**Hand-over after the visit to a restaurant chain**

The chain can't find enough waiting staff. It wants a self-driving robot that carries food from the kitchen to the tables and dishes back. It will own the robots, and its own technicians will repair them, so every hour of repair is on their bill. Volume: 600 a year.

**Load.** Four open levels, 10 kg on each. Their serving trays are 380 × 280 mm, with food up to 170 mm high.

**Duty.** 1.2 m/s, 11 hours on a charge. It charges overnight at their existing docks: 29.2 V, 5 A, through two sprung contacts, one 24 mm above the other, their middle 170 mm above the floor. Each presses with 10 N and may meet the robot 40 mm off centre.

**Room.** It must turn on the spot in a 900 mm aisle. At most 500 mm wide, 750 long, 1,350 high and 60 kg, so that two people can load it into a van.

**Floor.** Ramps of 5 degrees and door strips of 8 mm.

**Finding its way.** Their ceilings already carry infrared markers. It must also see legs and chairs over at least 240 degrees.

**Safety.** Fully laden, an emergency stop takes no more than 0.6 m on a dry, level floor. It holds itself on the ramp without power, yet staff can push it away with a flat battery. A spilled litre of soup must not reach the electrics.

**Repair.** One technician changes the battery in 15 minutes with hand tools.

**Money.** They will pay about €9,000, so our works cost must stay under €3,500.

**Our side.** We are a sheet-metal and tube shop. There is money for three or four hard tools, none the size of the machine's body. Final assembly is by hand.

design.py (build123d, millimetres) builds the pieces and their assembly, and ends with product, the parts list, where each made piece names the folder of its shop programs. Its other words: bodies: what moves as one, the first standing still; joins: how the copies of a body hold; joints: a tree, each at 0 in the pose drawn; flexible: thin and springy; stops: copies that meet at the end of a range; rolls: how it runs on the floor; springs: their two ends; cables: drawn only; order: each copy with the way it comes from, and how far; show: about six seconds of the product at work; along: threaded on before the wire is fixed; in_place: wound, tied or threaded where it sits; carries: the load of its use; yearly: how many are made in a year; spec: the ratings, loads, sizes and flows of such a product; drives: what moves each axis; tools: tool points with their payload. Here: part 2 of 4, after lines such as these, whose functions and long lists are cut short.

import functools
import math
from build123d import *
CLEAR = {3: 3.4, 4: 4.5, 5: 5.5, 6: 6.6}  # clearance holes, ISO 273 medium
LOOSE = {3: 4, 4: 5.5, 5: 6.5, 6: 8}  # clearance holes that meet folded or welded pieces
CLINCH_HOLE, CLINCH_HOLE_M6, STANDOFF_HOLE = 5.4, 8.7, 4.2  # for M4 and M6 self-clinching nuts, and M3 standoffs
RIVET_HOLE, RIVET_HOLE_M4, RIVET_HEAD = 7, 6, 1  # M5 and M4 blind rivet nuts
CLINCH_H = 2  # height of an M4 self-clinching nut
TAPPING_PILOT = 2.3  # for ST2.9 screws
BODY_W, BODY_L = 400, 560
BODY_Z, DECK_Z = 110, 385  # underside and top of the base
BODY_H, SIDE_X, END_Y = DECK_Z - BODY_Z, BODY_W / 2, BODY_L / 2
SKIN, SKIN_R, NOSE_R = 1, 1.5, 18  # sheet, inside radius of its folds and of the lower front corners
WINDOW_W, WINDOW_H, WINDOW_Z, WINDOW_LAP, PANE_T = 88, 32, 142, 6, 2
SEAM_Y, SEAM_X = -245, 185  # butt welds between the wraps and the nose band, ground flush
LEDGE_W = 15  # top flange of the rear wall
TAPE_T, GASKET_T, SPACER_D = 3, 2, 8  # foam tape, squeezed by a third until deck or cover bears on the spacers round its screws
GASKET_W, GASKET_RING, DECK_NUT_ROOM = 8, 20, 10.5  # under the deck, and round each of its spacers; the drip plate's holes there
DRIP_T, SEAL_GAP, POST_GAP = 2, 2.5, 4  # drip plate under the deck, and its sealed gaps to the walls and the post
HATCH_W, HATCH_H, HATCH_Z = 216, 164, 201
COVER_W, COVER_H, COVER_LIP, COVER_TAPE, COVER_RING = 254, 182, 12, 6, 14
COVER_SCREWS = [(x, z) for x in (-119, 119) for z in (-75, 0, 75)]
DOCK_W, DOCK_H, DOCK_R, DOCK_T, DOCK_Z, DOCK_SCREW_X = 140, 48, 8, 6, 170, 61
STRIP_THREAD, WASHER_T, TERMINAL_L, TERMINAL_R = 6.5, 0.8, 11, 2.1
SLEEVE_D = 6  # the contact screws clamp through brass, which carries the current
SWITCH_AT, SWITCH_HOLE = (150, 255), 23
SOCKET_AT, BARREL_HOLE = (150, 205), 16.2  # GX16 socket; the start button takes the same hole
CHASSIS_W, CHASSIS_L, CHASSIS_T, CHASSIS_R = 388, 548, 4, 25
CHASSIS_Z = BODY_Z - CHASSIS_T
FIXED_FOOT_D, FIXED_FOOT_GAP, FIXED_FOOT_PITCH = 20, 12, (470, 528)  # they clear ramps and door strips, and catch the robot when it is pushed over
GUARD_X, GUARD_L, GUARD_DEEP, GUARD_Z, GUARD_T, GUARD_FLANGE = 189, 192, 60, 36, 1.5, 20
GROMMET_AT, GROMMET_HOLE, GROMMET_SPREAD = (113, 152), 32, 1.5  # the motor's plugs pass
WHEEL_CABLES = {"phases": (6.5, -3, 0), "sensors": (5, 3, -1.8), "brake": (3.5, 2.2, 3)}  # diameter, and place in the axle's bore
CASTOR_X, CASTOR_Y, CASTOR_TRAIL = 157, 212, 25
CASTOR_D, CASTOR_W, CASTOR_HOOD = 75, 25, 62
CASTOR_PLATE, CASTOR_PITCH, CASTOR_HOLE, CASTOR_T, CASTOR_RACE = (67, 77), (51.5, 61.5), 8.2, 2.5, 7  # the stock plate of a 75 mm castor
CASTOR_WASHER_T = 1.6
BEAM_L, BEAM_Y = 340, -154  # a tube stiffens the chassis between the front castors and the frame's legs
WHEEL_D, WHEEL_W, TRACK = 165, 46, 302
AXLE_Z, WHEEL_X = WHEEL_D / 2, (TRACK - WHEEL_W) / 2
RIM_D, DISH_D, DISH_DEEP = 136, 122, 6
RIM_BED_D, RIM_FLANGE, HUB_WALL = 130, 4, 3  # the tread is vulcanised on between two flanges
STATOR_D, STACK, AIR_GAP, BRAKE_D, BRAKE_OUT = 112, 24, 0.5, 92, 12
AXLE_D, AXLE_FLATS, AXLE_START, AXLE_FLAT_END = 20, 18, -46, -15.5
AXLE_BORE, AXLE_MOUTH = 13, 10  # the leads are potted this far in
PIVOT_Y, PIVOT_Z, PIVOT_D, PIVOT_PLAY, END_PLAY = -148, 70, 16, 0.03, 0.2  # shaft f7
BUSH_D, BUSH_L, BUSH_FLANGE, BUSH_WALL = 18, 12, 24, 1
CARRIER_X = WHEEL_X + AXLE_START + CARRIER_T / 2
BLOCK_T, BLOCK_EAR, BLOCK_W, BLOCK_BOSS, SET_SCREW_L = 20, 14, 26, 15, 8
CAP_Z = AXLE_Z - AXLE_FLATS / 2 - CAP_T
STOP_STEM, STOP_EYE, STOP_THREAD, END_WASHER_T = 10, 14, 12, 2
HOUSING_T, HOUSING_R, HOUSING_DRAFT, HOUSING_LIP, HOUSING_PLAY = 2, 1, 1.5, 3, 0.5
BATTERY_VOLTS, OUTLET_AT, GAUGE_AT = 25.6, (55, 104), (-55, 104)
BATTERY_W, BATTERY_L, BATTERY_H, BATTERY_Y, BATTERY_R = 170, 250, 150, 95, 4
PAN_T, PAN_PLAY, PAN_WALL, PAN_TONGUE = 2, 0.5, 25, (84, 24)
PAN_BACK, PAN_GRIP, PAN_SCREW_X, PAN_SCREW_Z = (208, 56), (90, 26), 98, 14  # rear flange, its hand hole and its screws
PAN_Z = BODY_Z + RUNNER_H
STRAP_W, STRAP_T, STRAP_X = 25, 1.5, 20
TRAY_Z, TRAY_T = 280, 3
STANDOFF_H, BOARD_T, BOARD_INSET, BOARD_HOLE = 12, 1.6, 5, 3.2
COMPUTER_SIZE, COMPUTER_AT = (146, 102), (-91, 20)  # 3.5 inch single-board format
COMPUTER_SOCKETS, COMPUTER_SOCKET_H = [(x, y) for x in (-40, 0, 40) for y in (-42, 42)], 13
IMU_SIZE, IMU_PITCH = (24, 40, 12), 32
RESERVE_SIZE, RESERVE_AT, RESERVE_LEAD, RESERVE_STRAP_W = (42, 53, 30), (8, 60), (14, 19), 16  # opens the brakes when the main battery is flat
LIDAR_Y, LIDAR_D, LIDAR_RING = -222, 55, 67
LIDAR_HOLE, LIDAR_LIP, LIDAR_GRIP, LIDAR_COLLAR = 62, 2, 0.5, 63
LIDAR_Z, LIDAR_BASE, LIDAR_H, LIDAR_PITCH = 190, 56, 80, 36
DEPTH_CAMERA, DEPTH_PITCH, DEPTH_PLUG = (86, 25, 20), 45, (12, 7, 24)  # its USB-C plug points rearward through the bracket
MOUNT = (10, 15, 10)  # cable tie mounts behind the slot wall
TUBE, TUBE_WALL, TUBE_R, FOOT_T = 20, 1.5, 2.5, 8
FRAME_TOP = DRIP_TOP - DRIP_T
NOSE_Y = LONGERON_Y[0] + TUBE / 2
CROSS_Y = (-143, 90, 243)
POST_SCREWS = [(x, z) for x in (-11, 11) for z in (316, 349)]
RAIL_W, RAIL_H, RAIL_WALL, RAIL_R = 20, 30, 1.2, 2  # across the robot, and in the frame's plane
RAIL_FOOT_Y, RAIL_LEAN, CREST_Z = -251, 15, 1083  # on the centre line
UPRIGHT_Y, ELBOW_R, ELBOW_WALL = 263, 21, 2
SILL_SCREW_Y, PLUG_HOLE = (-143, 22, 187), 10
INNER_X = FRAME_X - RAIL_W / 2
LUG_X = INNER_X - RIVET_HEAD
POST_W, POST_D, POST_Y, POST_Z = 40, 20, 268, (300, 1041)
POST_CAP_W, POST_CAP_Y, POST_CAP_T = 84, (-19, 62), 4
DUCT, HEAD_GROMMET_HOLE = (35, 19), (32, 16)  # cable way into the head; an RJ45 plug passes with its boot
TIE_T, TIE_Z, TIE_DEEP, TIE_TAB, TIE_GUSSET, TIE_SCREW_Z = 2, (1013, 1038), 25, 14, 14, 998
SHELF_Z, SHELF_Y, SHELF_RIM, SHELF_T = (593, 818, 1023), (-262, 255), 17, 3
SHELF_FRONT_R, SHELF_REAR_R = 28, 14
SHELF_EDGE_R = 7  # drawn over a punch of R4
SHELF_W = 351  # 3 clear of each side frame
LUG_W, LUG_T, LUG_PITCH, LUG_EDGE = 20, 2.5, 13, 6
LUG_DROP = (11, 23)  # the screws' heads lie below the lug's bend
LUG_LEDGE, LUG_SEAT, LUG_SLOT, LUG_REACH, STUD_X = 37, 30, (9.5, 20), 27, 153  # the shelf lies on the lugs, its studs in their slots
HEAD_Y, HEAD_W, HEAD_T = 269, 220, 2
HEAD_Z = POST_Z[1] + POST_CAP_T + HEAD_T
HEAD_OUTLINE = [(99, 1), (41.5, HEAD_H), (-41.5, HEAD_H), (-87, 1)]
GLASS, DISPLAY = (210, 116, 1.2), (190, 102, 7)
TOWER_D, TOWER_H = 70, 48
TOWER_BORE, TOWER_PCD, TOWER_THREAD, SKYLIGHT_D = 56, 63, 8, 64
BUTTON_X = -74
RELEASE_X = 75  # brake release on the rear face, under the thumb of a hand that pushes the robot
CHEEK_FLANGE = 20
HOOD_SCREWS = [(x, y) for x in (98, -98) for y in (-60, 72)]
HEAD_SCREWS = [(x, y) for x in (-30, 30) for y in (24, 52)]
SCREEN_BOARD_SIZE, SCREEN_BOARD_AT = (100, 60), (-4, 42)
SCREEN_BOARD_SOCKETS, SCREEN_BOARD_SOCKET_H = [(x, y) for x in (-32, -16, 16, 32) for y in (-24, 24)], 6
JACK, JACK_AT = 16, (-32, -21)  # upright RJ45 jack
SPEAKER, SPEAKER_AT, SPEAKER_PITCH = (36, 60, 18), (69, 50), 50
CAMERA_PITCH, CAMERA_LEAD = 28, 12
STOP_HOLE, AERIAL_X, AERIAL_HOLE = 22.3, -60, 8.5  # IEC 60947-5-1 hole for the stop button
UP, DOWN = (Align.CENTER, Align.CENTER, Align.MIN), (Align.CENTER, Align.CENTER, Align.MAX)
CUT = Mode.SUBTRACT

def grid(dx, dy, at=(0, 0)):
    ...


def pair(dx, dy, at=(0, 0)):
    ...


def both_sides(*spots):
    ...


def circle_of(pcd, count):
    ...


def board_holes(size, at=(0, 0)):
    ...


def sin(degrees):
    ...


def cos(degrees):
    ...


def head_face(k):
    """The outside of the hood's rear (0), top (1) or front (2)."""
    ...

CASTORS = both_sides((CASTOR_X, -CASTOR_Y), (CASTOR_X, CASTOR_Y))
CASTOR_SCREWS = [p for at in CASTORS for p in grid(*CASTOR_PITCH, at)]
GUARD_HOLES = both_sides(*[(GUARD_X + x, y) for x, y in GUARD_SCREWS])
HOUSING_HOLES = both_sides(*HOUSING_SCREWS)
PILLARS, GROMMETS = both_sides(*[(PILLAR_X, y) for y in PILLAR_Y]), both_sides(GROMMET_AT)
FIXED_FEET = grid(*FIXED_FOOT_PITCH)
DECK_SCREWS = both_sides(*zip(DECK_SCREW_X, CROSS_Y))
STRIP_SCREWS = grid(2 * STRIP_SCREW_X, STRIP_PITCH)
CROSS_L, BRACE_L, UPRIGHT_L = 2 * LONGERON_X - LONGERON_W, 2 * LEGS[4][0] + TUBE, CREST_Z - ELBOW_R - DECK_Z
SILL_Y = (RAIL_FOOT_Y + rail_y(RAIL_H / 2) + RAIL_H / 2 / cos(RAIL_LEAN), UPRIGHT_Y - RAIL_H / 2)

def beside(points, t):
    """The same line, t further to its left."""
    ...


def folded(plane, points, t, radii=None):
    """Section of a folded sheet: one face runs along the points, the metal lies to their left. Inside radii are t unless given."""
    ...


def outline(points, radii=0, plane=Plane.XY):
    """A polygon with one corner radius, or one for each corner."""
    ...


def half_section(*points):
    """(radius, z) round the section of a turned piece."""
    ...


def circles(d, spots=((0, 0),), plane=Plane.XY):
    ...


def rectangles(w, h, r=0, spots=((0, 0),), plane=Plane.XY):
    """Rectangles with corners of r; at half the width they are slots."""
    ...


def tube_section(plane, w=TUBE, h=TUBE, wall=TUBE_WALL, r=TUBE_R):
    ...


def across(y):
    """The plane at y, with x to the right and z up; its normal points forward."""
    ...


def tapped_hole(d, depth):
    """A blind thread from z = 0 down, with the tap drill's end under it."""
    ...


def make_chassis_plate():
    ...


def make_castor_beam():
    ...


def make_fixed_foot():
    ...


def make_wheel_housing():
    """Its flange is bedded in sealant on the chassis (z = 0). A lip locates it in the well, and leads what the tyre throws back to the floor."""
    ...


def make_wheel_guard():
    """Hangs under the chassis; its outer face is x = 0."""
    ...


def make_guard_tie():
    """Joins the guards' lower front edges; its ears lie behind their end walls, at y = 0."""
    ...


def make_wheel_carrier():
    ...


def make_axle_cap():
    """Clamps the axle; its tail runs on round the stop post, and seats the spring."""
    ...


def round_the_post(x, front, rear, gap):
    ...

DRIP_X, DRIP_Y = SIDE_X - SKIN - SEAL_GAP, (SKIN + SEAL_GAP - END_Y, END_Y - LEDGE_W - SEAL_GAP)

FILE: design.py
def make_sill():
    spots = [(0, y) for y in SILL_SCREW_Y]
    with BuildPart() as tube:
        extrude(tube_section(across(SILL_Y[1]), RAIL_W, RAIL_H, RAIL_WALL, RAIL_R), BODY_L)
        split(bisect_by=Plane((0, SILL_Y[0], 0), z_dir=(0, cos(RAIL_LEAN), -sin(RAIL_LEAN))))
        extrude(circles(PLUG_HOLE, spots), RAIL_H, mode=CUT)
        extrude(circles(LOOSE[5], spots), -RAIL_H, mode=CUT)
    return tube.part


def make_rear_post():
    with BuildPart() as tube:
        extrude(tube_section(Plane.XY, POST_W, POST_D, RAIL_WALL, RAIL_R), POST_Z[1] - POST_Z[0])
        extrude(circles(RIVET_HOLE, [(x, z - POST_Z[0]) for x, z in POST_SCREWS], Plane.XZ), POST_D, mode=CUT)
    return tube.part


def duct(size):
    return rectangles(*size, size[1] / 2, [(0, POST_Y - HEAD_Y)])


def make_post_cap():
    with BuildPart() as cap:
        extrude(rectangles(POST_CAP_W, POST_CAP_Y[1] - POST_CAP_Y[0], 6, [(0, sum(POST_CAP_Y) / 2)]), POST_CAP_T)
        extrude(duct(DUCT), POST_CAP_T, mode=CUT)
        extrude(circles(CLEAR[4], HEAD_SCREWS), POST_CAP_T, mode=CUT)
    return cap.part


def make_post_tie():
    """Lies behind the post (y = 0), with a flange to each side of it; the tabs' screws are at z = 0."""
    low, high, ear = TIE_Z[0] - TIE_SCREW_Z, TIE_Z[1] - TIE_SCREW_Z, LUG_X - 2 * TIE_T
    half = [(ear - TIE_GUSSET, low), (ear - 6, -TIE_TAB / 2), (ear, -TIE_TAB / 2), (ear, high - 2 * TIE_T)]
    with BuildPart() as tie:
        extrude(outline(half + [(-x, z) for x, z in reversed(half)], plane=Plane.XZ), -TIE_T)
        tab = extrude(folded(Plane.XY, [(LUG_X, TIE_T - TIE_DEEP), (LUG_X, TIE_T), (ear - 2, TIE_T)], TIE_T), TIE_TAB / 2, both=True)
        flange = extrude(folded(Plane.YZ.offset(POST_W / 2 + 0.5), [(TIE_T, low), (TIE_T, high), (-POST_D, high)], TIE_T), ear - 3 - POST_W / 2)
        mirror([tab, flange], Plane.YZ)
        extrude(circles(LOOSE[5], [(UPRIGHT_Y - POST_Y - POST_D / 2, 0)], Plane.YZ), LUG_X, both=True, mode=CUT)
    return tie.part


# Shelves

def shelf_plan(grow=0, plane=Plane.XY):
    x, front, rear = SHELF_W / 2 + grow, SHELF_Y[0] - grow, SHELF_Y[1] + grow
    return outline([(-x, front), (x, front), (x, rear), (-x, rear)], [SHELF_FRONT_R + grow] * 2 + [SHELF_REAR_R + grow] * 2, plane)


def make_shelf():
    with BuildPart() as shelf:
        extrude(shelf_plan(), SHELF_RIM)
        fillet(shelf.edges().group_by(Axis.Z)[0], SHELF_EDGE_R)
        offset(amount=-SHELF_T, openings=shelf.faces().sort_by(Axis.Z)[-1])
    return shelf.part


def lug(width, screws, reach):
    """An angle: its back lies on the frame at x = 0, and the shelf on its ledge at z = 0, which is slotted this far ahead."""
    low, clear = min(z for _, z in screws) - LUG_EDGE, -3 * LUG_T
    front, rear = -reach - LUG_SEAT / 2, max(width / 2, LUG_SEAT / 2 - reach)
    with BuildPart() as angle:
        extrude(folded(Plane.XZ, [(0, low), (0, 0), (2 * clear, 0)], LUG_T), width / 2, both=True)
        fillet(angle.edges().filter_by(Axis.X).group_by(Axis.Z)[0], 5)
        extrude(outline([(clear, rear), (-LUG_LEDGE, rear), (-LUG_LEDGE, front), (clear, front)], (0, 5, 5, 3)), -LUG_T)
        extrude(rectangles(*LUG_SLOT, LUG_SLOT[0] / 2, [(STUD_X - LUG_X, -reach)]), -LUG_T, mode=CUT)
        extrude(circles(CLEAR[5], screws, Plane.YZ), -LUG_T, mode=CUT)
    return angle.part


FRONT_LUG_SCREWS, REAR_LUG_SCREWS = [(0, -drop) for drop in LUG_DROP], pair(LUG_PITCH, 0, (0, -LUG_DROP[0]))


def make_front_lug():
    return lug(LUG_W, FRONT_LUG_SCREWS, 0)


def make_left_rear_lug():
    return lug(LUG_PITCH + 2 * LUG_EDGE + 2, REAR_LUG_SCREWS, LUG_REACH)


def make_right_rear_lug():
    with BuildPart() as angle:
        mirror(make_left_rear_lug(), Plane.YZ)
    return angle.part


# Head

def make_head_hood():
    rear, top, front = map(head_face, range(3))
    with BuildPart() as hood:
        extrude(folded(Plane.YZ, HEAD_OUTLINE, HEAD_T), HEAD_W / 2, both=True)
        for opening in (rectangles(DISPLAY[0] + 2, DISPLAY[1] + 2, 1, plane=front), circles(BARREL_HOLE, [(BUTTON_X, 0)], top), circles(CAMERA_LEAD, plane=top),
                        circles(CLEAR[3], circle_of(TOWER_PCD, 3) + pair(CAMERA_PITCH, 0), top), circles(STOP_HOLE, plane=rear), circles(AERIAL_HOLE, [(AERIAL_X, 0)], rear),
                        circles(BARREL_HOLE, [(RELEASE_X, 0)], rear)):
            extrude(opening, -HEAD_T, mode=CUT)
    return hood.part


def make_left_cheek():
    x, fold = HEAD_W / 2, 2 * HEAD_T
    with BuildPart() as cheek:
        extrude(outline(beside(HEAD_OUTLINE, HEAD_T), (0, HEAD_T, HEAD_T, 0), Plane.YZ.offset(x)), -HEAD_T)
        split(bisect_by=Plane.XY.offset(fold))
        extrude(folded(across(HEAD_OUTLINE[0][0] - 7), [(x - CHEEK_FLANGE, 0), (x, 0), (x, fold + 1)], HEAD_T), HEAD_OUTLINE[0][0] - HEAD_OUTLINE[3][0] - 14)
        extrude(circles(CLINCH_HOLE, HOOD_SCREWS[:2]), HEAD_T, mode=CUT)
    return cheek.part


def make_right_cheek():
    with BuildPart() as cheek:
        mirror(make_left_cheek(), Plane.YZ)
    return cheek.part


def make_head_floor():
    rear, front = HEAD_OUTLINE[0][0], HEAD_OUTLINE[3][0]
    with BuildPart() as floor:
        extrude(rectangles(HEAD_W, rear - front, 3, [(0, (rear + front) / 2)]), HEAD_T)
        for opening in (duct(HEAD_GROMMET_HOLE), circles(CLINCH_HOLE, HEAD_SCREWS), circles(LOOSE[4], HOOD_SCREWS), circles(STANDOFF_HOLE, board_holes(SCREEN_BOARD_SIZE, SCREEN_BOARD_AT)),
                        circles(CLEAR[3], pair(0, SPEAKER_PITCH, SPEAKER_AT)), rectangles(24, 3, 1.5, [(SPEAKER_AT[0], SPEAKER_AT[1] + 6 * k) for k in range(-2, 3)])):
            extrude(opening, HEAD_T, mode=CUT)
    return floor.part


def tower_profile():
    """Outside and bore, both upward."""
    r, seat = TOWER_D / 2, SKYLIGHT_D / 2 + 0.3
    return [(r, 0), (r, TOWER_H - 1), (r - 1, TOWER_H)], [(TOWER_BORE / 2, 0), (TOWER_BORE / 2, TOWER_H - PANE_T), (seat, TOWER_H - PANE_T), (seat, TOWER_H)]


def make_camera_tower():
    outside, bore = tower_profile()
    with BuildPart() as tower:
        revolve(half_section(*outside, *reversed(bore)), Axis.Z)
        with Locations(Rot(180, 0, 0)):
            with PolarLocations(TOWER_PCD / 2, 3):
                add(tapped_hole(3, TOWER_THREAD), mode=CUT)
    return tower.part


def make_camera_window():
    with BuildPart() as pane:
        Cylinder(SKYLIGHT_D / 2, PANE_T, align=UP)
    return pane.part


# Bought units

CASTOR_AXLE = CASTOR_D / 2 - CHASSIS_Z  # the castors' z = 0 is the top of their plate, and their wheel trails at +y


def make_castor_plate():
    with BuildPart() as plate:
        extrude(rectangles(*CASTOR_PLATE, 6), -CASTOR_T)
        Cylinder(CASTOR_HOOD / 2 - 2, CASTOR_T + CASTOR_RACE - 0.1, align=DOWN)
        extrude(circles(CASTOR_HOLE, grid(*CASTOR_PITCH)), -CASTOR_T, mode=CUT)
        under = -2 * CASTOR_T - CASTOR_RACE - 0.1
        revolve(half_section((0, 0), (5, 0), (5, under), (16, under), (16, under - 3), (0, under - 3)), Axis.Z)  # king pin and lower race
    return plate.part


def make_castor_fork():
    top, r, gap, tail = -CASTOR_T - CASTOR_RACE, CASTOR_HOOD / 2, CASTOR_W + 4, CASTOR_TRAIL + 24
    low = CASTOR_AXLE - 12
    with BuildPart() as fork:
        for shape in (circles(CASTOR_HOOD, plane=Plane.XY.offset(top)), rectangles(gap + 2 * CASTOR_T, tail, 0, [(0, tail / 2)], Plane.XY.offset(top))):
            extrude(shape, low - top)
        for shape in (circles(CASTOR_HOOD - 2 * CASTOR_T, plane=Plane.XY.offset(top - CASTOR_T)), rectangles(gap, tail, 0, [(0, tail / 2)], Plane.XY.offset(top - CASTOR_T))):
            extrude(shape, low, mode=CUT)
        with BuildSketch(Plane.YZ):  # the hood sweeps down from its nose to the axle
            with BuildLine():
                ThreePointArc((-r - 1, top - 14), (-6, top - 43), (CASTOR_TRAIL - 3, low))
                Polyline((CASTOR_TRAIL - 3, low), (-r - 1, low - 1), (-r - 1, top - 14))
            make_face()
        extrude(amount=r + 1, both=True, mode=CUT)
        extrude(circles(10.1), top - CASTOR_T, mode=CUT)
        extrude(circles(8, [(CASTOR_TRAIL, CASTOR_AXLE)], Plane.YZ), gap / 2 + CASTOR_T + 4.5, both=True)
        with BuildSketch(Plane.YZ.offset(gap / 2 + CASTOR_T), Plane.YZ.offset(-gap / 2 - CASTOR_T - 4)):
            with Locations((CASTOR_TRAIL, CASTOR_AXLE)):
                RegularPolygon(5.5, 6, major_radius=False)
        extrude(amount=4)
    return fork.part


def make_castor_wheel():
    w, r, hub = CASTOR_W / 2, CASTOR_D / 2, CASTOR_W / 2 + 1.8
    half = [(4.05, hub), (10, hub), (10, w - 3), (20, w - 3), (22, w), (r, w)]
    with BuildPart() as wheel:
        revolve(outline(half + [(x, -z) for x, z in reversed(half)], [0] * 5 + [w - 1] * 2, Plane.XZ), Axis.Z)
    return wheel.part


def make_stator():
    """The hub motor's fixed part: hollow axle with two flats, brake, and wound stator."""
    r, low, end = AXLE_D / 2, (WHEEL_W - STACK) / 2, WHEEL_W - DISH_DEEP - HUB_WALL - 0.1
    with BuildPart() as stator:
        revolve(half_section((0, AXLE_START + AXLE_MOUTH), (AXLE_BORE / 2, AXLE_START + AXLE_MOUTH), (AXLE_BORE / 2, AXLE_START), (r - 0.5, AXLE_START), (r, AXLE_START + 0.5),
                             (r, -BRAKE_OUT), (BRAKE_D / 2 - 1, -BRAKE_OUT), (BRAKE_D / 2, 1 - BRAKE_OUT), (BRAKE_D / 2, DISH_DEEP - 0.1), (r, DISH_DEEP - 0.1),
                             (r, low), (STATOR_D / 2, low), (STATOR_D / 2, low + STACK), (r, low + STACK), (r, end), (0, end)), Axis.Z)
        extrude(rectangles(4, AXLE_D, 0, pair(AXLE_FLATS + 4, 0), Plane.XY.offset(AXLE_START)), AXLE_FLAT_END - AXLE_START, mode=CUT)
    return stator.part


def rim_outside():
    r, bed = RIM_D / 2, RIM_BED_D / 2
    return [(r, 0), (r, RIM_FLANGE), (bed, RIM_FLANGE), (bed, WHEEL_W - RIM_FLANGE), (r, WHEEL_W - RIM_FLANGE), (r, WHEEL_W)]


def make_rotor():
    """The hub motor's turning part: the rim with its magnets, and a dished cover on each side."""
    bore, dish, inside = AXLE_D / 2 + 0.05, DISH_D / 2, DISH_DEEP + HUB_WALL
    side = [(bore, DISH_DEEP), (dish - 2, DISH_DEEP), (dish, 0)]
    with BuildPart() as rotor:
        revolve(half_section(*side, *rim_outside(), *[(r, WHEEL_W - z) for r, z in side[:0:-1]], (0, WHEEL_W - DISH_DEEP), (0, inside), (bore, inside)), Axis.Z)
        extrude(circles(STATOR_D + 2 * AIR_GAP, plane=Plane.XY.offset(inside)), WHEEL_W - 2 * inside, mode=CUT)
    return rotor.part


def make_tyre():
    with BuildPart() as tyre:
        revolve(outline([(WHEEL_D / 2, 0), (WHEEL_D / 2, WHEEL_W), *reversed(rim_outside())], (3, 3), Plane.XZ), Axis.Z)
    return tyre.part


def ring(bore, outside, width, edge=0.3):
    with BuildPart() as part:
        Cylinder(outside / 2, width, align=UP)
        Hole(bore / 2)
        if edge:
            chamfer(part.edges().filter_by(GeomType.CIRCLE), edge)
    return part.part


def make_pivot_bush():
    bore, seat, end = PIVOT_D / 2, BUSH_D / 2 + 0.02, BUSH_WALL - BUSH_L  # sold oversize; it takes its size from the seat
    with BuildPart() as bush:
        revolve(half_section((bore, end), (seat - 0.2, end), (seat, end + 0.6), (seat, 0), (BUSH_FLANGE / 2, 0), (BUSH_FLANGE / 2, BUSH_WALL), (bore + 0.5, BUSH_WALL), (bore, BUSH_WALL - 0.5)), Axis.Z)
    return bush.part


def make_battery():
    with BuildPart() as battery:
        Box(BATTERY_W, BATTERY_L, BATTERY_H, align=UP)
        fillet(battery.edges(), BATTERY_R)
        extrude(rectangles(18, 10, 2, [OUTLET_AT], across(BATTERY_L / 2)), -8)  # XT60 outlet
        extrude(rectangles(12, 8, 1, [GAUGE_AT], across(BATTERY_L / 2)), -8)  # RS485 socket of its gauge
    return battery.part


def strap_loop(length, high, width):
    """A loop round a battery's length and through its tray."""
    y, t = length / 2, STRAP_T
    with BuildPart() as strap:
        extrude(outline([(-y - t, -t), (y + t, -t), (y + t, high + t), (-y - t, high + t)], (t, t, BATTERY_R + t, BATTERY_R + t), Plane.YZ), width / 2, both=True)
        extrude(outline([(-y, 0), (y, 0), (y, high), (-y, high)], (0, 0, BATTERY_R, BATTERY_R), Plane.YZ), width / 2, both=True, mode=CUT)
    return strap.part


def make_battery_strap():
    return strap_loop(BATTERY_L, PAN_T + BATTERY_H, STRAP_W)


def make_reserve_battery():
    with BuildPart() as battery:
        Box(*RESERVE_SIZE, align=UP)
        fillet(battery.edges(), BATTERY_R)
    return battery.part


def make_reserve_strap():
    return strap_loop(RESERVE_SIZE[1], TRAY_T + RESERVE_SIZE[2], RESERVE_STRAP_W)


def make_grommet():
    r = GROMMET_HOLE / 2
    with BuildPart() as grommet:
        revolve(half_section((0, -2), (r + 1, -2), (r + 1, 0), (r, 0), (r, CHASSIS_T), (r + 2, CHASSIS_T), (r + 2, CHASSIS_T + 2), (0, CHASSIS_T + 2)), Axis.Z)
        for d, u, v in WHEEL_CABLES.values():
            extrude(circles(d, [(GROMMET_SPREAD * u, -GROMMET_SPREAD * v)]), CHASSIS_T + 2, both=True, mode=CUT)
    return grommet.part


def make_head_grommet():
    w, h = HEAD_GROMMET_HOLE
    with BuildPart() as grommet:
        for more, z, high, mode in ((2, -2, 2, Mode.ADD), (0, 0, HEAD_T, Mode.ADD), (4, HEAD_T, 2, Mode.ADD), (-4, -2, HEAD_T + 4, CUT)):
            extrude(rectangles(w + more, h + more, (h + more) / 2, plane=Plane.XY.offset(z)), high, mode=mode)
    return grommet.part


def make_lidar_grommet():
    """Its groove grips the slot floor (z = 0 is the top), and its bore is stretched over the lidar's cover, which stands still."""
    bore, groove, r, lip = LIDAR_D / 2 - LIDAR_GRIP, LIDAR_HOLE / 2, LIDAR_RING / 2, LIDAR_LIP
    section = [(bore, -SKIN - lip), (r, -SKIN - lip), (r, -SKIN), (groove, -SKIN), (groove, 0), (r, 0), (r, lip), (bore, lip)]
    with BuildPart() as grommet:
        revolve(outline(section, (1, 1, 0, 0, 0, 0, 1.5), Plane.XZ), Axis.Z)
    return grommet.part


def make_cable_mount():
    with BuildPart() as mount:
        extrude(rectangles(*MOUNT[:2], 1), MOUNT[2])
        Hole(TAPPING_PILOT / 2)
        extrude(rectangles(3, 2, 0, pair(MOUNT[1] - 6, 0, (0, MOUNT[2] - 3)), Plane.YZ), MOUNT[0], both=True, mode=CUT)
    return mount.part


def make_sealant_bead():
    """Silicone between the drip plate and the walls, the rear ledge and the post."""
    x, y, ledge = SIDE_X - SKIN, END_Y - SKIN, END_Y - LEDGE_W
    half = [(x, -y), (x, y), (SEAM_X - 3, y), (SEAM_X - 3, ledge + 3), (POST_W / 2 + 6, ledge + 3), (POST_W / 2 + 6, y)]
    high = DECK_Z - SKIN - FRAME_TOP
    with BuildPart() as bead:
        extrude(outline(half + [(-u, v) for u, v in reversed(half)], SKIN_R), high)
        extrude(round_the_post(DRIP_X, *DRIP_Y, POST_GAP), high, mode=CUT)
        extrude(rectangles(POST_W, POST_D, RAIL_R, [(0, POST_Y)]), high, mode=CUT)
        extrude(rectangles(2 * INNER_X, BODY_L, 0, [(0, ledge - END_Y)], Plane.XY.offset(DRIP_T)), high, mode=CUT)
    return bead.part


def make_post_bush():
    with BuildPart() as bush:
        extrude(rectangles(POST_W, POST_D, RAIL_R), -1.5)
        extrude(rectangles(POST_W - 2 * RAIL_WALL + 0.08, POST_D - 2 * RAIL_WALL + 0.08, 2), 10)
        extrude(rectangles(POST_W - 6, POST_D - 6, 3), 10, both=True, mode=CUT)
    return bush.part


def make_deck_gasket():
    """Foam tape on the drip plate; a drain runs outside it on each side."""
    width, bars = CROSS_L + 2 * GASKET_W + 1, (NOSE_Y, *CROSS_Y)
    with BuildPart() as gasket:
        with BuildSketch():
            with Locations(*[(0, y) for y in bars]):
                Rectangle(width, GASKET_W)
            with Locations(*pair(width - GASKET_W, 0, (0, (bars[0] + bars[-1]) / 2))):
                Rectangle(GASKET_W, bars[-1] - bars[0])
            with Locations(*DECK_SCREWS):
                Circle(GASKET_RING / 2)
                Circle(SPACER_D / 2, mode=CUT)
        extrude(amount=TAPE_T)
    return gasket.part


def make_cover_gasket():
    """Foam tape on the service cover, all round the hatch; its rings keep the spacers."""
    with BuildPart() as gasket:
        with BuildSketch():
            Rectangle(HATCH_W + 2 * COVER_TAPE, HATCH_H + 2 * COVER_TAPE)
            Rectangle(HATCH_W, HATCH_H, mode=CUT)
            with Locations(*COVER_SCREWS):
                Circle(COVER_RING / 2)
                Circle(SPACER_D / 2, mode=CUT)
        extrude(amount=TAPE_T)
    return gasket.part


def make_lidar():
    with BuildPart() as lidar:
        Cylinder(LIDAR_D / 2, LIDAR_H, align=UP)
        fillet(lidar.edges().sort_by(Axis.Z)[-1], 3)
        extrude(rectangles(LIDAR_BASE, LIDAR_BASE, 8), 24)
        extrude(circles(LIDAR_COLLAR, plane=Plane.XY.offset(24)), 5)
        extrude(circles(3, grid(LIDAR_PITCH, LIDAR_PITCH)), 8, mode=CUT)
        extrude(circles(10, [(0, 12)], across(LIDAR_BASE / 2)), -4)  # socket
    return lidar.part


def make_depth_camera():
    w, h, deep = DEPTH_CAMERA
    with BuildPart() as camera:
        extrude(rectangles(w, h, 8), deep)
        extrude(circles(9, [(-28, 0), (0, 0), (28, 0)], Plane.XY.offset(deep)), -1, mode=CUT)
        extrude(circles(3, pair(DEPTH_PITCH, 0)), 8, mode=CUT)
        extrude(rectangles(*DEPTH_PLUG[:2], 3), -DEPTH_PLUG[2])
    return camera.part


def make_navigation_computer():
    top = Plane.XY.offset(BOARD_T)
    with BuildPart() as computer:
        extrude(rectangles(*COMPUTER_SIZE, 3), BOARD_T)
        extrude(circles(BOARD_HOLE, board_holes(COMPUTER_SIZE)), BOARD_T, mode=CUT)
        extrude(rectangles(86, 50, plane=top), 6)
        extrude(rectangles(2, 50, 0, [(7 * k, 0) for k in range(-6, 7)], top), 26)  # heat sink
        extrude(rectangles(16, 16, 0, COMPUTER_SOCKETS, top), COMPUTER_SOCKET_H)
    return computer.part


def make_inertial_unit():
    w, length, high = IMU_SIZE
    with BuildPart() as unit:
        extrude(rectangles(w, length, 3), 3)
        extrude(rectangles(w, w, 2), high)
        extrude(circles(CLEAR[3], pair(0, IMU_PITCH)), 3, mode=CUT)
    return unit.part


def make_touch_screen():
    with BuildPart() as screen:
        extrude(rectangles(*GLASS[:2], 2), GLASS[2])
        Box(*DISPLAY, align=DOWN)
    return screen.part


def make_display_computer():
    top = Plane.XY.offset(BOARD_T)
    with BuildPart() as board:
        extrude(rectangles(*SCREEN_BOARD_SIZE, 3), BOARD_T)
        extrude(circles(BOARD_HOLE, board_holes(SCREEN_BOARD_SIZE)), BOARD_T, mode=CUT)
        extrude(rectangles(30, 24, plane=top), 4)
        extrude(rectangles(12, 7, 0, SCREEN_BOARD_SOCKETS[1:], top), SCREEN_BOARD_SOCKET_H)
        extrude(rectangles(JACK, JACK, 0, [JACK_AT], top), JACK)
    return board.part


def make_speaker():
    with BuildPart() as speaker:
        extrude(rectangles(*SPEAKER[:2], 4), SPEAKER[2])
        Cone(15, 6, 4, align=UP, mode=CUT)
        extrude(circles(3, pair(0, SPEAKER_PITCH)), 8, mode=CUT)
    return speaker.part


def make_ceiling_camera():
    with BuildPart() as camera:
        extrude(rectangles(36, 36, 4), 24)
        Cylinder(8, TOWER_H - PANE_T - 2, align=UP)
        extrude(circles(3, pair(CAMERA_PITCH, 0)), 8, mode=CUT)
    return camera.part


EMERGENCY_STOP_D = 22  # threaded body in the hole
EMERGENCY_STOP_COLLAR = 29.5  # collar diameter
EMERGENCY_STOP_COLLAR_H = 11  # collar height
EMERGENCY_STOP_HEAD = 40  # mushroom head diameter
EMERGENCY_STOP_HEAD_H = 19  # head height
EMERGENCY_STOP_RISE = 39  # head's top above the panel, without a key
EMERGENCY_STOP_TRAVEL = 5  # travel to the latch
EMERGENCY_STOP_KEY_D = 0  # lock barrel in the head, 0 for twist release
EMERGENCY_STOP_PANEL = 2  # panel thickness that it is drawn for
EMERGENCY_STOP_MAX_PANEL = 5  # thickest panel
EMERGENCY_STOP_NUT = 29  # fixing ring diameter
EMERGENCY_STOP_NUT_H = 6  # fixing ring height
EMERGENCY_STOP_DEEP = 47  # depth behind the panel's front, without solder tabs
EMERGENCY_STOP_BLOCK_W = 10  # width of one contact block
EMERGENCY_STOP_BLOCK_L = 38  # length of the contact blocks
EMERGENCY_STOP_BLOCKS = 2  # contact blocks side by side
EMERGENCY_STOP_SCREW = 5.5  # head of a terminal screw, turned from behind (0: solder tabs)
EMERGENCY_STOP_TERM_W = 0  # solder tab's width (0: screw terminals)
EMERGENCY_STOP_TERM_T = 0  # solder tab's thickness
EMERGENCY_STOP_TERM_L = 0  # solder tab's length


def make_emergency_stop_body():
    with BuildPart() as body:
        Cylinder(EMERGENCY_STOP_COLLAR / 2, EMERGENCY_STOP_COLLAR_H, align=(Align.CENTER, Align.CENTER, Align.MIN))
        fillet(body.edges().group_by(Axis.Z)[-1], 1.2)
        Cylinder(EMERGENCY_STOP_D / 2, EMERGENCY_STOP_MAX_PANEL + EMERGENCY_STOP_NUT_H + 2, rotation=(180, 0, 0), align=(Align.CENTER, Align.CENTER, Align.MIN))
        with Locations((0, 0, EMERGENCY_STOP_COLLAR_H)):
            Cylinder(0.41 * EMERGENCY_STOP_D + 0.15, 2 * EMERGENCY_STOP_TRAVEL + 2, mode=Mode.SUBTRACT)  # the head's stem slides here
    return body.part

def make_emergency_stop_head():
    with BuildPart() as head:
        with Locations((0, 0, EMERGENCY_STOP_RISE - EMERGENCY_STOP_HEAD_H / 2)):
            Cylinder(EMERGENCY_STOP_HEAD / 2, EMERGENCY_STOP_HEAD_H)
        fillet(head.edges().group_by(Axis.Z)[-1], 0.5 * EMERGENCY_STOP_HEAD_H)
        fillet(head.edges().group_by(Axis.Z)[0], 1.5)
        with Locations((0, 0, EMERGENCY_STOP_COLLAR_H - 0.8)):
            Cylinder(0.41 * EMERGENCY_STOP_D, EMERGENCY_STOP_RISE - EMERGENCY_STOP_COLLAR_H - 2, align=(Align.CENTER, Align.CENTER, Align.MIN))
        if EMERGENCY_STOP_KEY_D:
            with Locations((0, 0, EMERGENCY_STOP_RISE - 1)):
                Cylinder(EMERGENCY_STOP_KEY_D / 2, 5, align=(Align.CENTER, Align.CENTER, Align.MIN))
            with Locations((0, 0, EMERGENCY_STOP_RISE + 4)):
                Box(2, 0.55 * EMERGENCY_STOP_KEY_D, 6, mode=Mode.SUBTRACT)  # keyway
        else:
            with BuildSketch(Plane.XY.offset(EMERGENCY_STOP_RISE)):  # arrows that show the way to turn
                for a in (0, 120, 240):
                    SlotArc(CenterArc((0, 0), 0.19 * EMERGENCY_STOP_HEAD, a, 60), 0.035 * EMERGENCY_STOP_HEAD)
                    with Locations(Location((0.19 * EMERGENCY_STOP_HEAD * math.cos(math.radians(a)), 0.19 * EMERGENCY_STOP_HEAD * math.sin(math.radians(a)), 0), (0, 0, a + 30))):
                        RegularPolygon(0.07 * EMERGENCY_STOP_HEAD, 3)
            extrude(amount=-0.7, mode=Mode.SUBTRACT)
    return head.part


def make_emergency_stop_nut():
    with BuildPart() as nut:
        with Locations((0, 0, -EMERGENCY_STOP_PANEL - EMERGENCY_STOP_NUT_H / 2)):
            Cylinder(EMERGENCY_STOP_NUT / 2, EMERGENCY_STOP_NUT_H)
            with PolarLocations(EMERGENCY_STOP_NUT / 2, 12):
                Cylinder(0.05 * EMERGENCY_STOP_NUT, EMERGENCY_STOP_NUT_H, mode=Mode.SUBTRACT)
            Cylinder(EMERGENCY_STOP_D / 2, EMERGENCY_STOP_NUT_H, mode=Mode.SUBTRACT)
    return nut.part


def make_emergency_stop_contacts():
    top = -EMERGENCY_STOP_MAX_PANEL - EMERGENCY_STOP_NUT_H - 2
    with BuildPart() as contacts:
        with Locations((0, 0, top - 3)):
            Box(EMERGENCY_STOP_COLLAR, EMERGENCY_STOP_COLLAR, 6)  # coupling on the body's end
        fillet(contacts.edges().filter_by(Axis.Z), 2)
        with Locations((0, 0, (top - 6 - EMERGENCY_STOP_DEEP) / 2)):
            with GridLocations(EMERGENCY_STOP_BLOCK_W, 0, EMERGENCY_STOP_BLOCKS, 1):
                Box(EMERGENCY_STOP_BLOCK_W - 0.3, EMERGENCY_STOP_BLOCK_L, EMERGENCY_STOP_DEEP + top - 6)
        if EMERGENCY_STOP_SCREW:
            with GridLocations(EMERGENCY_STOP_BLOCK_W, EMERGENCY_STOP_BLOCK_L, EMERGENCY_STOP_BLOCKS, 2):
                with Locations((0, 0, 8 - EMERGENCY_STOP_DEEP)):
                    Box(4.5, 12, 4.5, mode=Mode.SUBTRACT)  # the wire goes in at the block's end
            with GridLocations(EMERGENCY_STOP_BLOCK_W, EMERGENCY_STOP_BLOCK_L - 10, EMERGENCY_STOP_BLOCKS, 2):
                with Locations((0, 0, -EMERGENCY_STOP_DEEP)):
                    Cylinder(EMERGENCY_STOP_SCREW / 2 + 0.5, 6, mode=Mode.SUBTRACT)
                with Locations((0, 0, 2.2 - EMERGENCY_STOP_DEEP)):
                    Cylinder(EMERGENCY_STOP_SCREW / 2, 2.4)  # terminal screw, sunk
                with Locations((0, 0, 1 - EMERGENCY_STOP_DEEP)):
                    Box(EMERGENCY_STOP_SCREW, 1, 1.6, mode=Mode.SUBTRACT)
        else:
            with Locations((0, 0, -EMERGENCY_STOP_DEEP - EMERGENCY_STOP_TERM_L / 2)):
                with GridLocations(EMERGENCY_STOP_BLOCK_W, EMERGENCY_STOP_BLOCK_L - 1.6 * EMERGENCY_STOP_TERM_W, EMERGENCY_STOP_BLOCKS, 2):
                    Box(EMERGENCY_STOP_TERM_W, EMERGENCY_STOP_TERM_T, EMERGENCY_STOP_TERM_L)
    return contacts.part


PANEL_PUSH_BUTTON_BARREL = 16  # barrel thread, major diameter
PANEL_PUSH_BUTTON_HEAD = 18  # head diameter
PANEL_PUSH_BUTTON_HEAD_H = 2  # head height
PANEL_PUSH_BUTTON_BUTTON = 12  # button diameter
PANEL_PUSH_BUTTON_RAISE = 3  # how far the button stands above the head
PANEL_PUSH_BUTTON_TRAVEL = 2.5  # button travel
PANEL_PUSH_BUTTON_THREAD_L = 15  # threaded length behind the panel's front
PANEL_PUSH_BUTTON_DEPTH = 26  # depth behind the panel's front, without the tabs
PANEL_PUSH_BUTTON_TABS = [[-4.0, 0], [0, 0], [4.0, 0]]  # tabs' places, x and y
PANEL_PUSH_BUTTON_TAB_L = 7  # tab length
PANEL_PUSH_BUTTON_NUT = 18  # nut across flats
PANEL_PUSH_BUTTON_PANEL = 2  # panel thickness for which the nut is drawn
PANEL_PUSH_BUTTON_RING = []  # diameter of the light ring, on lit sizes


def make_panel_push_button_body():
    with BuildPart() as body:
        with Locations((0, 0, PANEL_PUSH_BUTTON_HEAD_H / 2)):
            Cylinder(PANEL_PUSH_BUTTON_HEAD / 2, PANEL_PUSH_BUTTON_HEAD_H)
        chamfer(body.edges().sort_by(Axis.Z)[-1], 0.8)
        with Locations((0, 0, -PANEL_PUSH_BUTTON_THREAD_L / 2)):
            Cylinder(PANEL_PUSH_BUTTON_BARREL / 2, PANEL_PUSH_BUTTON_THREAD_L)
        with Locations((0, 0, -PANEL_PUSH_BUTTON_DEPTH / 2)):
            Cylinder(PANEL_PUSH_BUTTON_BARREL / 2 - 1, PANEL_PUSH_BUTTON_DEPTH)  # plastic switch block
        with Locations(*[(x, y, -PANEL_PUSH_BUTTON_DEPTH - PANEL_PUSH_BUTTON_TAB_L / 2) for x, y in PANEL_PUSH_BUTTON_TABS]):
            Box(0.5, 2.2 if PANEL_PUSH_BUTTON_BARREL < 14 else 2.8, PANEL_PUSH_BUTTON_TAB_L)
        with Locations(*[Location((x, y, -PANEL_PUSH_BUTTON_DEPTH - PANEL_PUSH_BUTTON_TAB_L + 2), (0, 90, 0)) for x, y in PANEL_PUSH_BUTTON_TABS]):
            Cylinder(0.6, 1, mode=Mode.SUBTRACT)
        for ring in PANEL_PUSH_BUTTON_RING:  # light ring round the button
            with Locations((0, 0, PANEL_PUSH_BUTTON_HEAD_H)):
                Cylinder(ring / 2, 0.5, mode=Mode.SUBTRACT)
        with Locations((0, 0, PANEL_PUSH_BUTTON_HEAD_H - 2.6 - PANEL_PUSH_BUTTON_TRAVEL)):
            Cylinder(PANEL_PUSH_BUTTON_BUTTON / 2 + 0.1, 9, align=(Align.CENTER, Align.CENTER, Align.MIN), mode=Mode.SUBTRACT)
    return body.part


def make_panel_push_button_button():
    with BuildPart() as button:
        with Locations((0, 0, PANEL_PUSH_BUTTON_HEAD_H - 2.5)):
            Cylinder(PANEL_PUSH_BUTTON_BUTTON / 2, 2.5 + PANEL_PUSH_BUTTON_RAISE, align=(Align.CENTER, Align.CENTER, Align.MIN))
        fillet(button.edges().sort_by(Axis.Z)[-1], 0.25)
    return button.part


def make_panel_push_button_nut():
    with BuildPart() as nut:
        with BuildSketch(Plane.XY.offset(-PANEL_PUSH_BUTTON_PANEL)):
            RegularPolygon(PANEL_PUSH_BUTTON_NUT / 2, 6, major_radius=False)
            Circle(PANEL_PUSH_BUTTON_BARREL / 2 + 0.04, mode=Mode.SUBTRACT)
        extrude(amount=-3)
    return nut.part


ROUND_ROCKER_SWITCH_HOLE = 23  # hole in the panel
ROUND_ROCKER_SWITCH_BEZEL = 26  # bezel's diameter
ROUND_ROCKER_SWITCH_LIP = 2.2  # bezel's height above the panel
ROUND_ROCKER_SWITCH_PANEL_MIN = 0.8  # thinnest panel
ROUND_ROCKER_SWITCH_PANEL_MAX = 2.5  # thickest panel
ROUND_ROCKER_SWITCH_DEPTH = 17  # body behind the panel's front, without terminals
ROUND_ROCKER_SWITCH_BALL = 19.2  # rocker's diameter
ROUND_ROCKER_SWITCH_TIP = 10  # rocker's tilt to either side
ROUND_ROCKER_SWITCH_TABS = [(0, -3.5), (0, 3.5)]  # terminals' places
ROUND_ROCKER_SWITCH_TAB = 6.3  # terminals' width
ROUND_ROCKER_SWITCH_TAB_T = 0.8  # terminals' thickness
ROUND_ROCKER_SWITCH_TAB_L = 8  # terminals' length


def make_round_rocker_switch_body():
    r, down = ROUND_ROCKER_SWITCH_HOLE / 2 - 0.15, (Align.CENTER, Align.CENTER, Align.MAX)
    with BuildPart() as body:
        Cylinder(ROUND_ROCKER_SWITCH_BEZEL / 2, ROUND_ROCKER_SWITCH_LIP, align=(Align.CENTER, Align.CENTER, Align.MIN))
        fillet(body.edges().group_by(Axis.Z)[-1], ROUND_ROCKER_SWITCH_LIP / 2)
        Cylinder(r, ROUND_ROCKER_SWITCH_DEPTH, align=down)
        with BuildSketch(Plane.XZ):
            for s in (-1, 1):
                with BuildLine():
                    Polyline((s * (r - 1), -ROUND_ROCKER_SWITCH_PANEL_MIN), (s * (r + 0.15), -ROUND_ROCKER_SWITCH_PANEL_MIN), (s * (r + 0.9), -ROUND_ROCKER_SWITCH_PANEL_MAX - 0.4), (s * (r - 0.2), -ROUND_ROCKER_SWITCH_DEPTH + 1), (s * (r - 1), -ROUND_ROCKER_SWITCH_DEPTH + 1), close=True)
                make_face()
        extrude(amount=2.5, both=True)  # sprung wings: their slope grips the hole's back edge at any panel thickness
        Sphere(ROUND_ROCKER_SWITCH_BALL / 2 + 0.2, mode=Mode.SUBTRACT)  # the seat that the rocker tips in
        with Locations(*[(x, y, 0.5 - ROUND_ROCKER_SWITCH_DEPTH) for x, y in ROUND_ROCKER_SWITCH_TABS]):
            Box(ROUND_ROCKER_SWITCH_TAB, ROUND_ROCKER_SWITCH_TAB_T, ROUND_ROCKER_SWITCH_TAB_L + 0.5, align=down)
        with Locations(*[Location((x, y, 3 - ROUND_ROCKER_SWITCH_DEPTH - ROUND_ROCKER_SWITCH_TAB_L), (90, 0, 0)) for x, y in ROUND_ROCKER_SWITCH_TABS]):
            Cylinder(ROUND_ROCKER_SWITCH_TAB / 6, 2, mode=Mode.SUBTRACT)
    return body.part


def make_round_rocker_switch_rocker():
    r, up = ROUND_ROCKER_SWITCH_BALL / 2, ROUND_ROCKER_SWITCH_LIP - 0.2
    with BuildPart() as rocker:
        with Locations(Location((0, 0, 0), (ROUND_ROCKER_SWITCH_TIP, 0, 0))):
            Sphere(r)  # a ball cut to a rocker, so that it tips in its seat without a gap
            with Locations((0, 0, -r / 2)):
                Box(2 * r, 2 * r, r, align=(Align.CENTER, Align.CENTER, Align.MAX), mode=Mode.SUBTRACT)
            for side, align in ((1, Align.MIN), (-1, Align.MAX)):
                with Locations(Location((0, 0, up), (side * ROUND_ROCKER_SWITCH_TIP, 0, 0))):
                    Box(3 * r, 3 * r, 2 * r, align=(Align.CENTER, align, Align.MIN), mode=Mode.SUBTRACT)
            with Locations(Location((0, 0, up), (ROUND_ROCKER_SWITCH_TIP, 0, 0))):
                with Locations((0, r / 2, 0)):
                    Box(r / 12, r / 3, 0.4, mode=Mode.SUBTRACT)  # I
            with Locations(Location((0, 0, up), (-ROUND_ROCKER_SWITCH_TIP, 0, 0))):
                with Locations((0, -r / 2, 0)):
                    Torus(r / 6, r / 24, mode=Mode.SUBTRACT)  # O
    return rocker.part


CIRCULAR_GX_RING = 3  # pins on the circle
CIRCULAR_GX_MID = 0  # pins in the middle, 0 or 1
CIRCULAR_GX_PC = 7.6  # pins' circle
CIRCULAR_GX_PIND = 2  # pin diameter
CIRCULAR_GX_THREAD = 16  # thread, pitch 1 mm
CIRCULAR_GX_FRONT = 11.5  # from the panel's back to the front end
CIRCULAR_GX_FLANGE = 19  # flange diameter
CIRCULAR_GX_FT = 2.5  # flange thickness
CIRCULAR_GX_REAR = 16  # diameter behind the flange
CIRCULAR_GX_BACK = 7.5  # from the panel's back to the insert's end
CIRCULAR_GX_CUP = 4.5  # length of the solder cups
CIRCULAR_GX_L = 23.5  # length overall
CIRCULAR_GX_INSIDE = 13.2  # bore for the plug
CIRCULAR_GX_NUT = 18  # nut across flats
CIRCULAR_GX_NUTT = 2  # nut thickness


def make_circular_gx_shell():
    with BuildPart() as shell:
        with BuildSketch(Plane.XY.offset(-CIRCULAR_GX_BACK)):
            Circle(CIRCULAR_GX_REAR / 2)
        extrude(amount=CIRCULAR_GX_BACK)
        with BuildSketch(Plane.XY.offset(-CIRCULAR_GX_FT)):
            Circle(CIRCULAR_GX_FLANGE / 2)
        extrude(amount=CIRCULAR_GX_FT)
        with BuildSketch():
            Circle(CIRCULAR_GX_THREAD / 2)
        extrude(amount=CIRCULAR_GX_FRONT)
        chamfer(shell.faces().sort_by(Axis.Z)[-1].edges(), 0.4)
        Cylinder(CIRCULAR_GX_INSIDE / 2, 3 * CIRCULAR_GX_L, mode=Mode.SUBTRACT)
        with Locations((0, CIRCULAR_GX_INSIDE / 2, 0)):  # the slot for the plug's key
            Box(2.2, 1.2, CIRCULAR_GX_FRONT + 1, align=(Align.CENTER, Align.CENTER, Align.MIN), mode=Mode.SUBTRACT)
    return shell.part


def make_circular_gx_insert():
    with BuildPart() as insert:
        with Locations((0, 0, -CIRCULAR_GX_BACK)):
            Cylinder(CIRCULAR_GX_INSIDE / 2 + 0.02, CIRCULAR_GX_BACK + 1, align=(Align.CENTER, Align.CENTER, Align.MIN))
        with PolarLocations(CIRCULAR_GX_PC / 2, CIRCULAR_GX_RING, start_angle=90 + 180 / CIRCULAR_GX_RING):
            Cylinder(CIRCULAR_GX_PIND / 2 - 0.02, 3 * CIRCULAR_GX_L, mode=Mode.SUBTRACT)
        if CIRCULAR_GX_MID:
            Cylinder(CIRCULAR_GX_PIND / 2 - 0.02, 3 * CIRCULAR_GX_L, mode=Mode.SUBTRACT)
    return insert.part


def make_circular_gx_pins():
    with BuildPart() as pins:
        with BuildSketch(Plane.XY.offset(-CIRCULAR_GX_BACK - CIRCULAR_GX_CUP)) as ends:
            with PolarLocations(CIRCULAR_GX_PC / 2, CIRCULAR_GX_RING, start_angle=90 + 180 / CIRCULAR_GX_RING):
                Circle(CIRCULAR_GX_PIND / 2)
            if CIRCULAR_GX_MID:
                Circle(CIRCULAR_GX_PIND / 2)
        extrude(amount=CIRCULAR_GX_L - 2)
        chamfer(pins.faces().group_by(Axis.Z)[-1].edges(), 0.2 * CIRCULAR_GX_PIND)
        with BuildSketch(Plane.XY.offset(-CIRCULAR_GX_BACK - CIRCULAR_GX_CUP)):  # hollow ends for the solder
            with PolarLocations(CIRCULAR_GX_PC / 2, CIRCULAR_GX_RING, start_angle=90 + 180 / CIRCULAR_GX_RING):
                Circle(0.32 * CIRCULAR_GX_PIND)
            if CIRCULAR_GX_MID:
                Circle(0.32 * CIRCULAR_GX_PIND)
        extrude(amount=CIRCULAR_GX_CUP - 0.5, mode=Mode.SUBTRACT)
    return pins.part


def make_circular_gx_nut():
    with BuildPart() as nut:
        with BuildSketch(Plane.XY.offset(2)):
            RegularPolygon(CIRCULAR_GX_NUT / 2, 6, major_radius=False)
            Circle(CIRCULAR_GX_THREAD / 2 + 0.04, mode=Mode.SUBTRACT)
        extrude(amount=CIRCULAR_GX_NUTT)
    return nut.part


def make_aerial():
    with BuildPart() as aerial:
        revolve(outline([(0, -10), (4, -10), (4, 0), (15, 0), (13, 14), (0, 14)], (0, 0, 0, 0, 5), Plane.XZ), Axis.Z)
    return aerial.part


# Standard fasteners

def make_thin_nut(d, flats, high):
    with BuildPart() as nut:
        with BuildSketch():
            RegularPolygon(flats / 2, 6, major_radius=False)
            Circle(d / 2, mode=CUT)
        extrude(amount=high)
    return nut.part


def socket_screw(section, top, key):
    with BuildPart() as screw:
        revolve(section, Axis.Z)
        with BuildSketch(Plane.XY.offset(top)):
            RegularPolygon(key / 2, 6, major_radius=False)
        extrude(amount=-0.55 * key, mode=CUT)
    return screw.part


@functools.cache
def make_button_screw(d, length):
    head, high, key = {3: (5.7, 1.65, 2), 4: (7.6, 2.2, 2.5), 5: (9.5, 2.75, 3), 6: (10.5, 3.3, 4)}[d]  # ISO 7380
    with BuildSketch(Plane.XZ) as section:
        with BuildLine():
            edge = Polyline((0.6 * key, high), (0, high), (0, -length), (d / 2, -length), (d / 2, 0), (head / 2, 0), (head / 2, 0.15 * high))
            RadiusArc(edge @ 0, edge @ 1, 0.55 * head)
        make_face()
    return socket_screw(section.sketch, high, key)


@functools.cache
def make_cap_screw(d, length):
    head, key = {5: (8.5, 4), 6: (10, 5)}[d]  # ISO 4762
    return socket_screw(half_section((0, -length), (d / 2, -length), (d / 2, 0), (head / 2, 0), (head / 2, d), (0, d)), d, key)


@functools.cache
def make_countersunk_screw(d, length):
    return socket_screw(half_section((0, -length), (d / 2, -length), (d / 2, -0.62 * d), (1.12 * d, 0), (0, 0)), 0, 2.5)  # ISO 10642


def make_tapping_screw():
    with BuildPart() as screw:  # ISO 7049, ST2.9 x 9.5
        revolve(half_section((0, -9.5), (0.3, -9.5), (1.45, -7.2), (1.45, 0), (2.75, 0), (2.75, 1.4), (1.8, 2.4), (0, 2.4)), Axis.Z)
        for w, h in ((3, 0.6), (0.6, 3)):
            extrude(rectangles(w, h, plane=Plane.XY.offset(2.4)), -1.5, mode=CUT)
    return screw.part


def make_clinch_nut(d=4):
    shank, body, high = {4: (CLINCH_HOLE, 7.9, CLINCH_H), 6: (CLINCH_HOLE_M6, 11, 4)}[d]
    with BuildPart() as nut:
        revolve(half_section((d / 2, -0.9), (shank / 2, -0.9), (shank / 2, 0), (body / 2, 0), (body / 2, high), (d / 2, high)), Axis.Z)
    return nut.part


def make_standoff():
    return ring(3, STANDOFF_HOLE, STANDOFF_H, 0)


RIVET_THREAD = {4: (-5.5, -10), 5: (-6.5, -12)}  # from and to, under the head


def make_rivet_nut(d=5):
    (shank, head, neck), (start, end) = {4: (RIVET_HOLE_M4, 9, 4.7), 5: (RIVET_HOLE, 10, 5.6)}[d], RIVET_THREAD[d]
    with BuildPart() as nut:
        revolve(half_section((d / 2, end), (shank / 2, end), (shank / 2, 0), (head / 2, 0), (head / 2, RIVET_HEAD), (neck / 2, RIVET_HEAD), (neck / 2, start), (d / 2, start)), Axis.Z)
    return nut.part


def make_set_screw():
    return socket_screw(half_section((0, -SET_SCREW_L), (2, -SET_SCREW_L), (3, 1 - SET_SCREW_L), (3, 0), (0, 0)), 0, 3)  # ISO 4026, M6


def make_weld_stud():
    with BuildPart() as stud:  # ISO 13918 PT, M6 x 10
        revolve(half_section((0, 0), (3.75, 0), (3.75, 0.8), (3, 0.8), (3, 9.4), (2.4, 10), (0, 10)), Axis.Z)
    return stud.part


def make_flange_nut():
    with BuildPart() as nut:  # DIN 6923, M6
        add(make_thin_nut(6, 10, 6))
        revolve(half_section((3, 0), (7.1, 0), (7.1, 1.1), (4.5, 2.2), (3, 2.2)), Axis.Z)
    return nut.part


def make_end_washer():
    return ring(CLEAR[6], 22, END_WASHER_T, 0)  # ISO 7094, M6


def make_washer(d=4):
    return ring(*{4: (4.3, 9, WASHER_T), 5: (5.3, 10, 1), 6: (6.4, 12, CASTOR_WASHER_T)}[d], 0)  # ISO 7089


def make_contact_sleeve():
    return ring(4.3, SLEEVE_D, DOCK_T, 0)


def make_deck_spacer():
    return ring(4.3, SPACER_D, DRIP_T + GASKET_T - RIVET_HEAD, 0)


def make_cover_spacer():
    return ring(4.3, SPACER_D, GASKET_T, 0)


def make_ring_terminal():
    with BuildPart() as terminal:
        with BuildSketch():
            Circle(4)
            Rectangle(TERMINAL_L, 3, align=(Align.MIN, Align.CENTER))
            Circle(4.3 / 2, mode=CUT)
        extrude(amount=WASHER_T)
        for d, mode in ((2 * TERMINAL_R, Mode.ADD), (2.7, CUT)):
            extrude(circles(d, [(0, TERMINAL_R + 0.1)], Plane.YZ.offset(TERMINAL_L)), -6, mode=mode)
    return terminal.part


def make_hole_plug():
    r = PLUG_HOLE / 2
    with BuildPart() as plug:
        revolve(half_section((0, 0), (r - 1, 0), (r - 1, -6), (r - 0.5, -6), (r + 0.3, -RAIL_WALL - 0.4), (r - 0.05, -RAIL_WALL), (r - 0.05, 0), (r + 1.5, 0), (r + 1, 0.8), (0, 0.8)), Axis.Z)
        with Locations((0, 0, -0.5)):
            with PolarLocations(r, 4):
                Box(4, 1.4, 6, align=DOWN, mode=CUT)
    return plug.part


# Places

def facing(way, x, y, z):
    return Location(Plane((x, y, z), z_dir=way))


def above(z, spots):
    return [Pos(x, y, z) for x, y in spots]


def below(z, spots):
    return [Location((x, y, z), (180, 0, 0)) for x, y in spots]


def forward(y, spots):
    """At (x, z) on the plane y, with the piece's z toward the robot's nose and its y up."""
    return [Location((x, y, z), (90, 0, 0)) for x, z in spots]


def rearward(y, spots):
    return [Location((x, y, z), (90, 180, 0)) for x, z in spots]


def inward(x, foot_y, spots):
    """On the inner faces of both side frames, left first."""
    return [facing((-s, 0, 0), s * x, foot_y + y, DECK_Z + z) for s in (1, -1) for y, z in spots]


def on_the_pivot(*xs):
    """Left, then right; the piece's z points outward, or inward where x is given negative."""
    return [facing((math.copysign(1, s * x), 0, 0), s * abs(x), PIVOT_Y, PIVOT_Z) for s in (1, -1) for x in xs]


def placed(piece, places, within=(Pos(),)):
    return [outer * place * piece for outer in within for place in places]


SIDES = [Rot(0, 0, 0), Rot(0, 0, 180)]  # left, right
HUBS = [side * Location((WHEEL_X, 0, AXLE_Z), (0, 90, 0)) for side in SIDES]
CARRIERS = above(0, pair(2 * CARRIER_X, 0))
PAN_AT = both_sides((PAN_SCREW_X, PAN_Z + PAN_SCREW_Z))
SWIVELS = [Location((x, y, CHASSIS_Z), (0, 0, 0 if y < 0 else 180)) for x, y in CASTORS]
RESERVE = Pos(*RESERVE_AT, TRAY_Z + TRAY_T)
HEAD = Pos(0, HEAD_Y, HEAD_Z)
HEAD_REAR, HEAD_TOP, HEAD_FRONT = (HEAD * Location(head_face(k)) for k in range(3))
SWITCH, SOCKET = rearward(END_Y, [SWITCH_AT]) + rearward(END_Y - SKIN, [SOCKET_AT])
COVER_AT = [(x, HATCH_Z + z) for x, z in COVER_SCREWS]
DOCK_AT = pair(2 * DOCK_SCREW_X, 0, (0, DOCK_Z))
CONTACT_AT = [(x, DOCK_Z + z) for x, z in STRIP_SCREWS]
SCREEN_BOARD_HOLES = board_holes(SCREEN_BOARD_SIZE, SCREEN_BOARD_AT)
POST_FRONT = POST_Y - POST_D / 2

if __name__ == "__main__":
    assembly = Compound(children=[
        Pos(0, 0, CHASSIS_Z) * make_chassis_plate(),  # Chassis plate-1
        Pos(0, BEAM_Y, BODY_Z + TUBE / 2) * make_castor_beam(),  # Castor beam-1
        *placed(make_castor_plate(), SWIVELS),  # Castor plate
        *placed(make_castor_fork(), SWIVELS),  # Castor fork
        *placed(make_castor_wheel(), [Location((0, CASTOR_TRAIL, CASTOR_AXLE), (0, 90, 0))], SWIVELS),  # Castor wheel
        *placed(make_clinch_nut(6), above(BODY_Z, CASTOR_SCREWS)),  # Castor nut
        *placed(make_washer(6), below(CHASSIS_Z - CASTOR_T, CASTOR_SCREWS)),  # Castor washer
        *placed(make_button_screw(6, 12), below(CHASSIS_Z - CASTOR_T - CASTOR_WASHER_T, CASTOR_SCREWS)),  # Castor screw
        *placed(make_wheel_guard(), [Pos(GUARD_X, 0, CHASSIS_Z)], SIDES),  # Wheel guard
        *placed(make_button_screw(4, 6), below(CHASSIS_Z - GUARD_T, GUARD_HOLES)),  # Guard screw
        Pos(0, GUARD_T - GUARD_L / 2, GUARD_Z) * make_guard_tie(),  # Guard tie-1
        *placed(make_fixed_foot(), above(FIXED_FOOT_GAP, FIXED_FEET)),  # Fixed foot
        *placed(make_button_screw(6, 16), above(BODY_Z, FIXED_FEET)),  # Fixed foot screw
        *placed(make_grommet(), [place * side for place, side in zip(above(CHASSIS_Z, GROMMETS), SIDES)]),  # Grommet
        *placed(make_wheel_housing(), [Pos(0, 0, BODY_Z)], SIDES),  # Wheel housing
        *placed(make_washer(), above(BODY_Z + HOUSING_T, HOUSING_HOLES)),  # Housing washer
        *placed(make_button_screw(4, 6), above(BODY_Z + HOUSING_T + WASHER_T, HOUSING_HOLES)),  # Housing screw

        *placed(make_stator(), HUBS),  # Hub motor stator
        *placed(make_rotor(), HUBS),  # Hub motor rotor
        *placed(make_tyre(), HUBS),  # Tyre

        *placed(make_wheel_carrier(), CARRIERS),  # Wheel carrier
        *placed(make_axle_cap(), [Pos(0, 0, CAP_Z)], CARRIERS),  # Axle cap
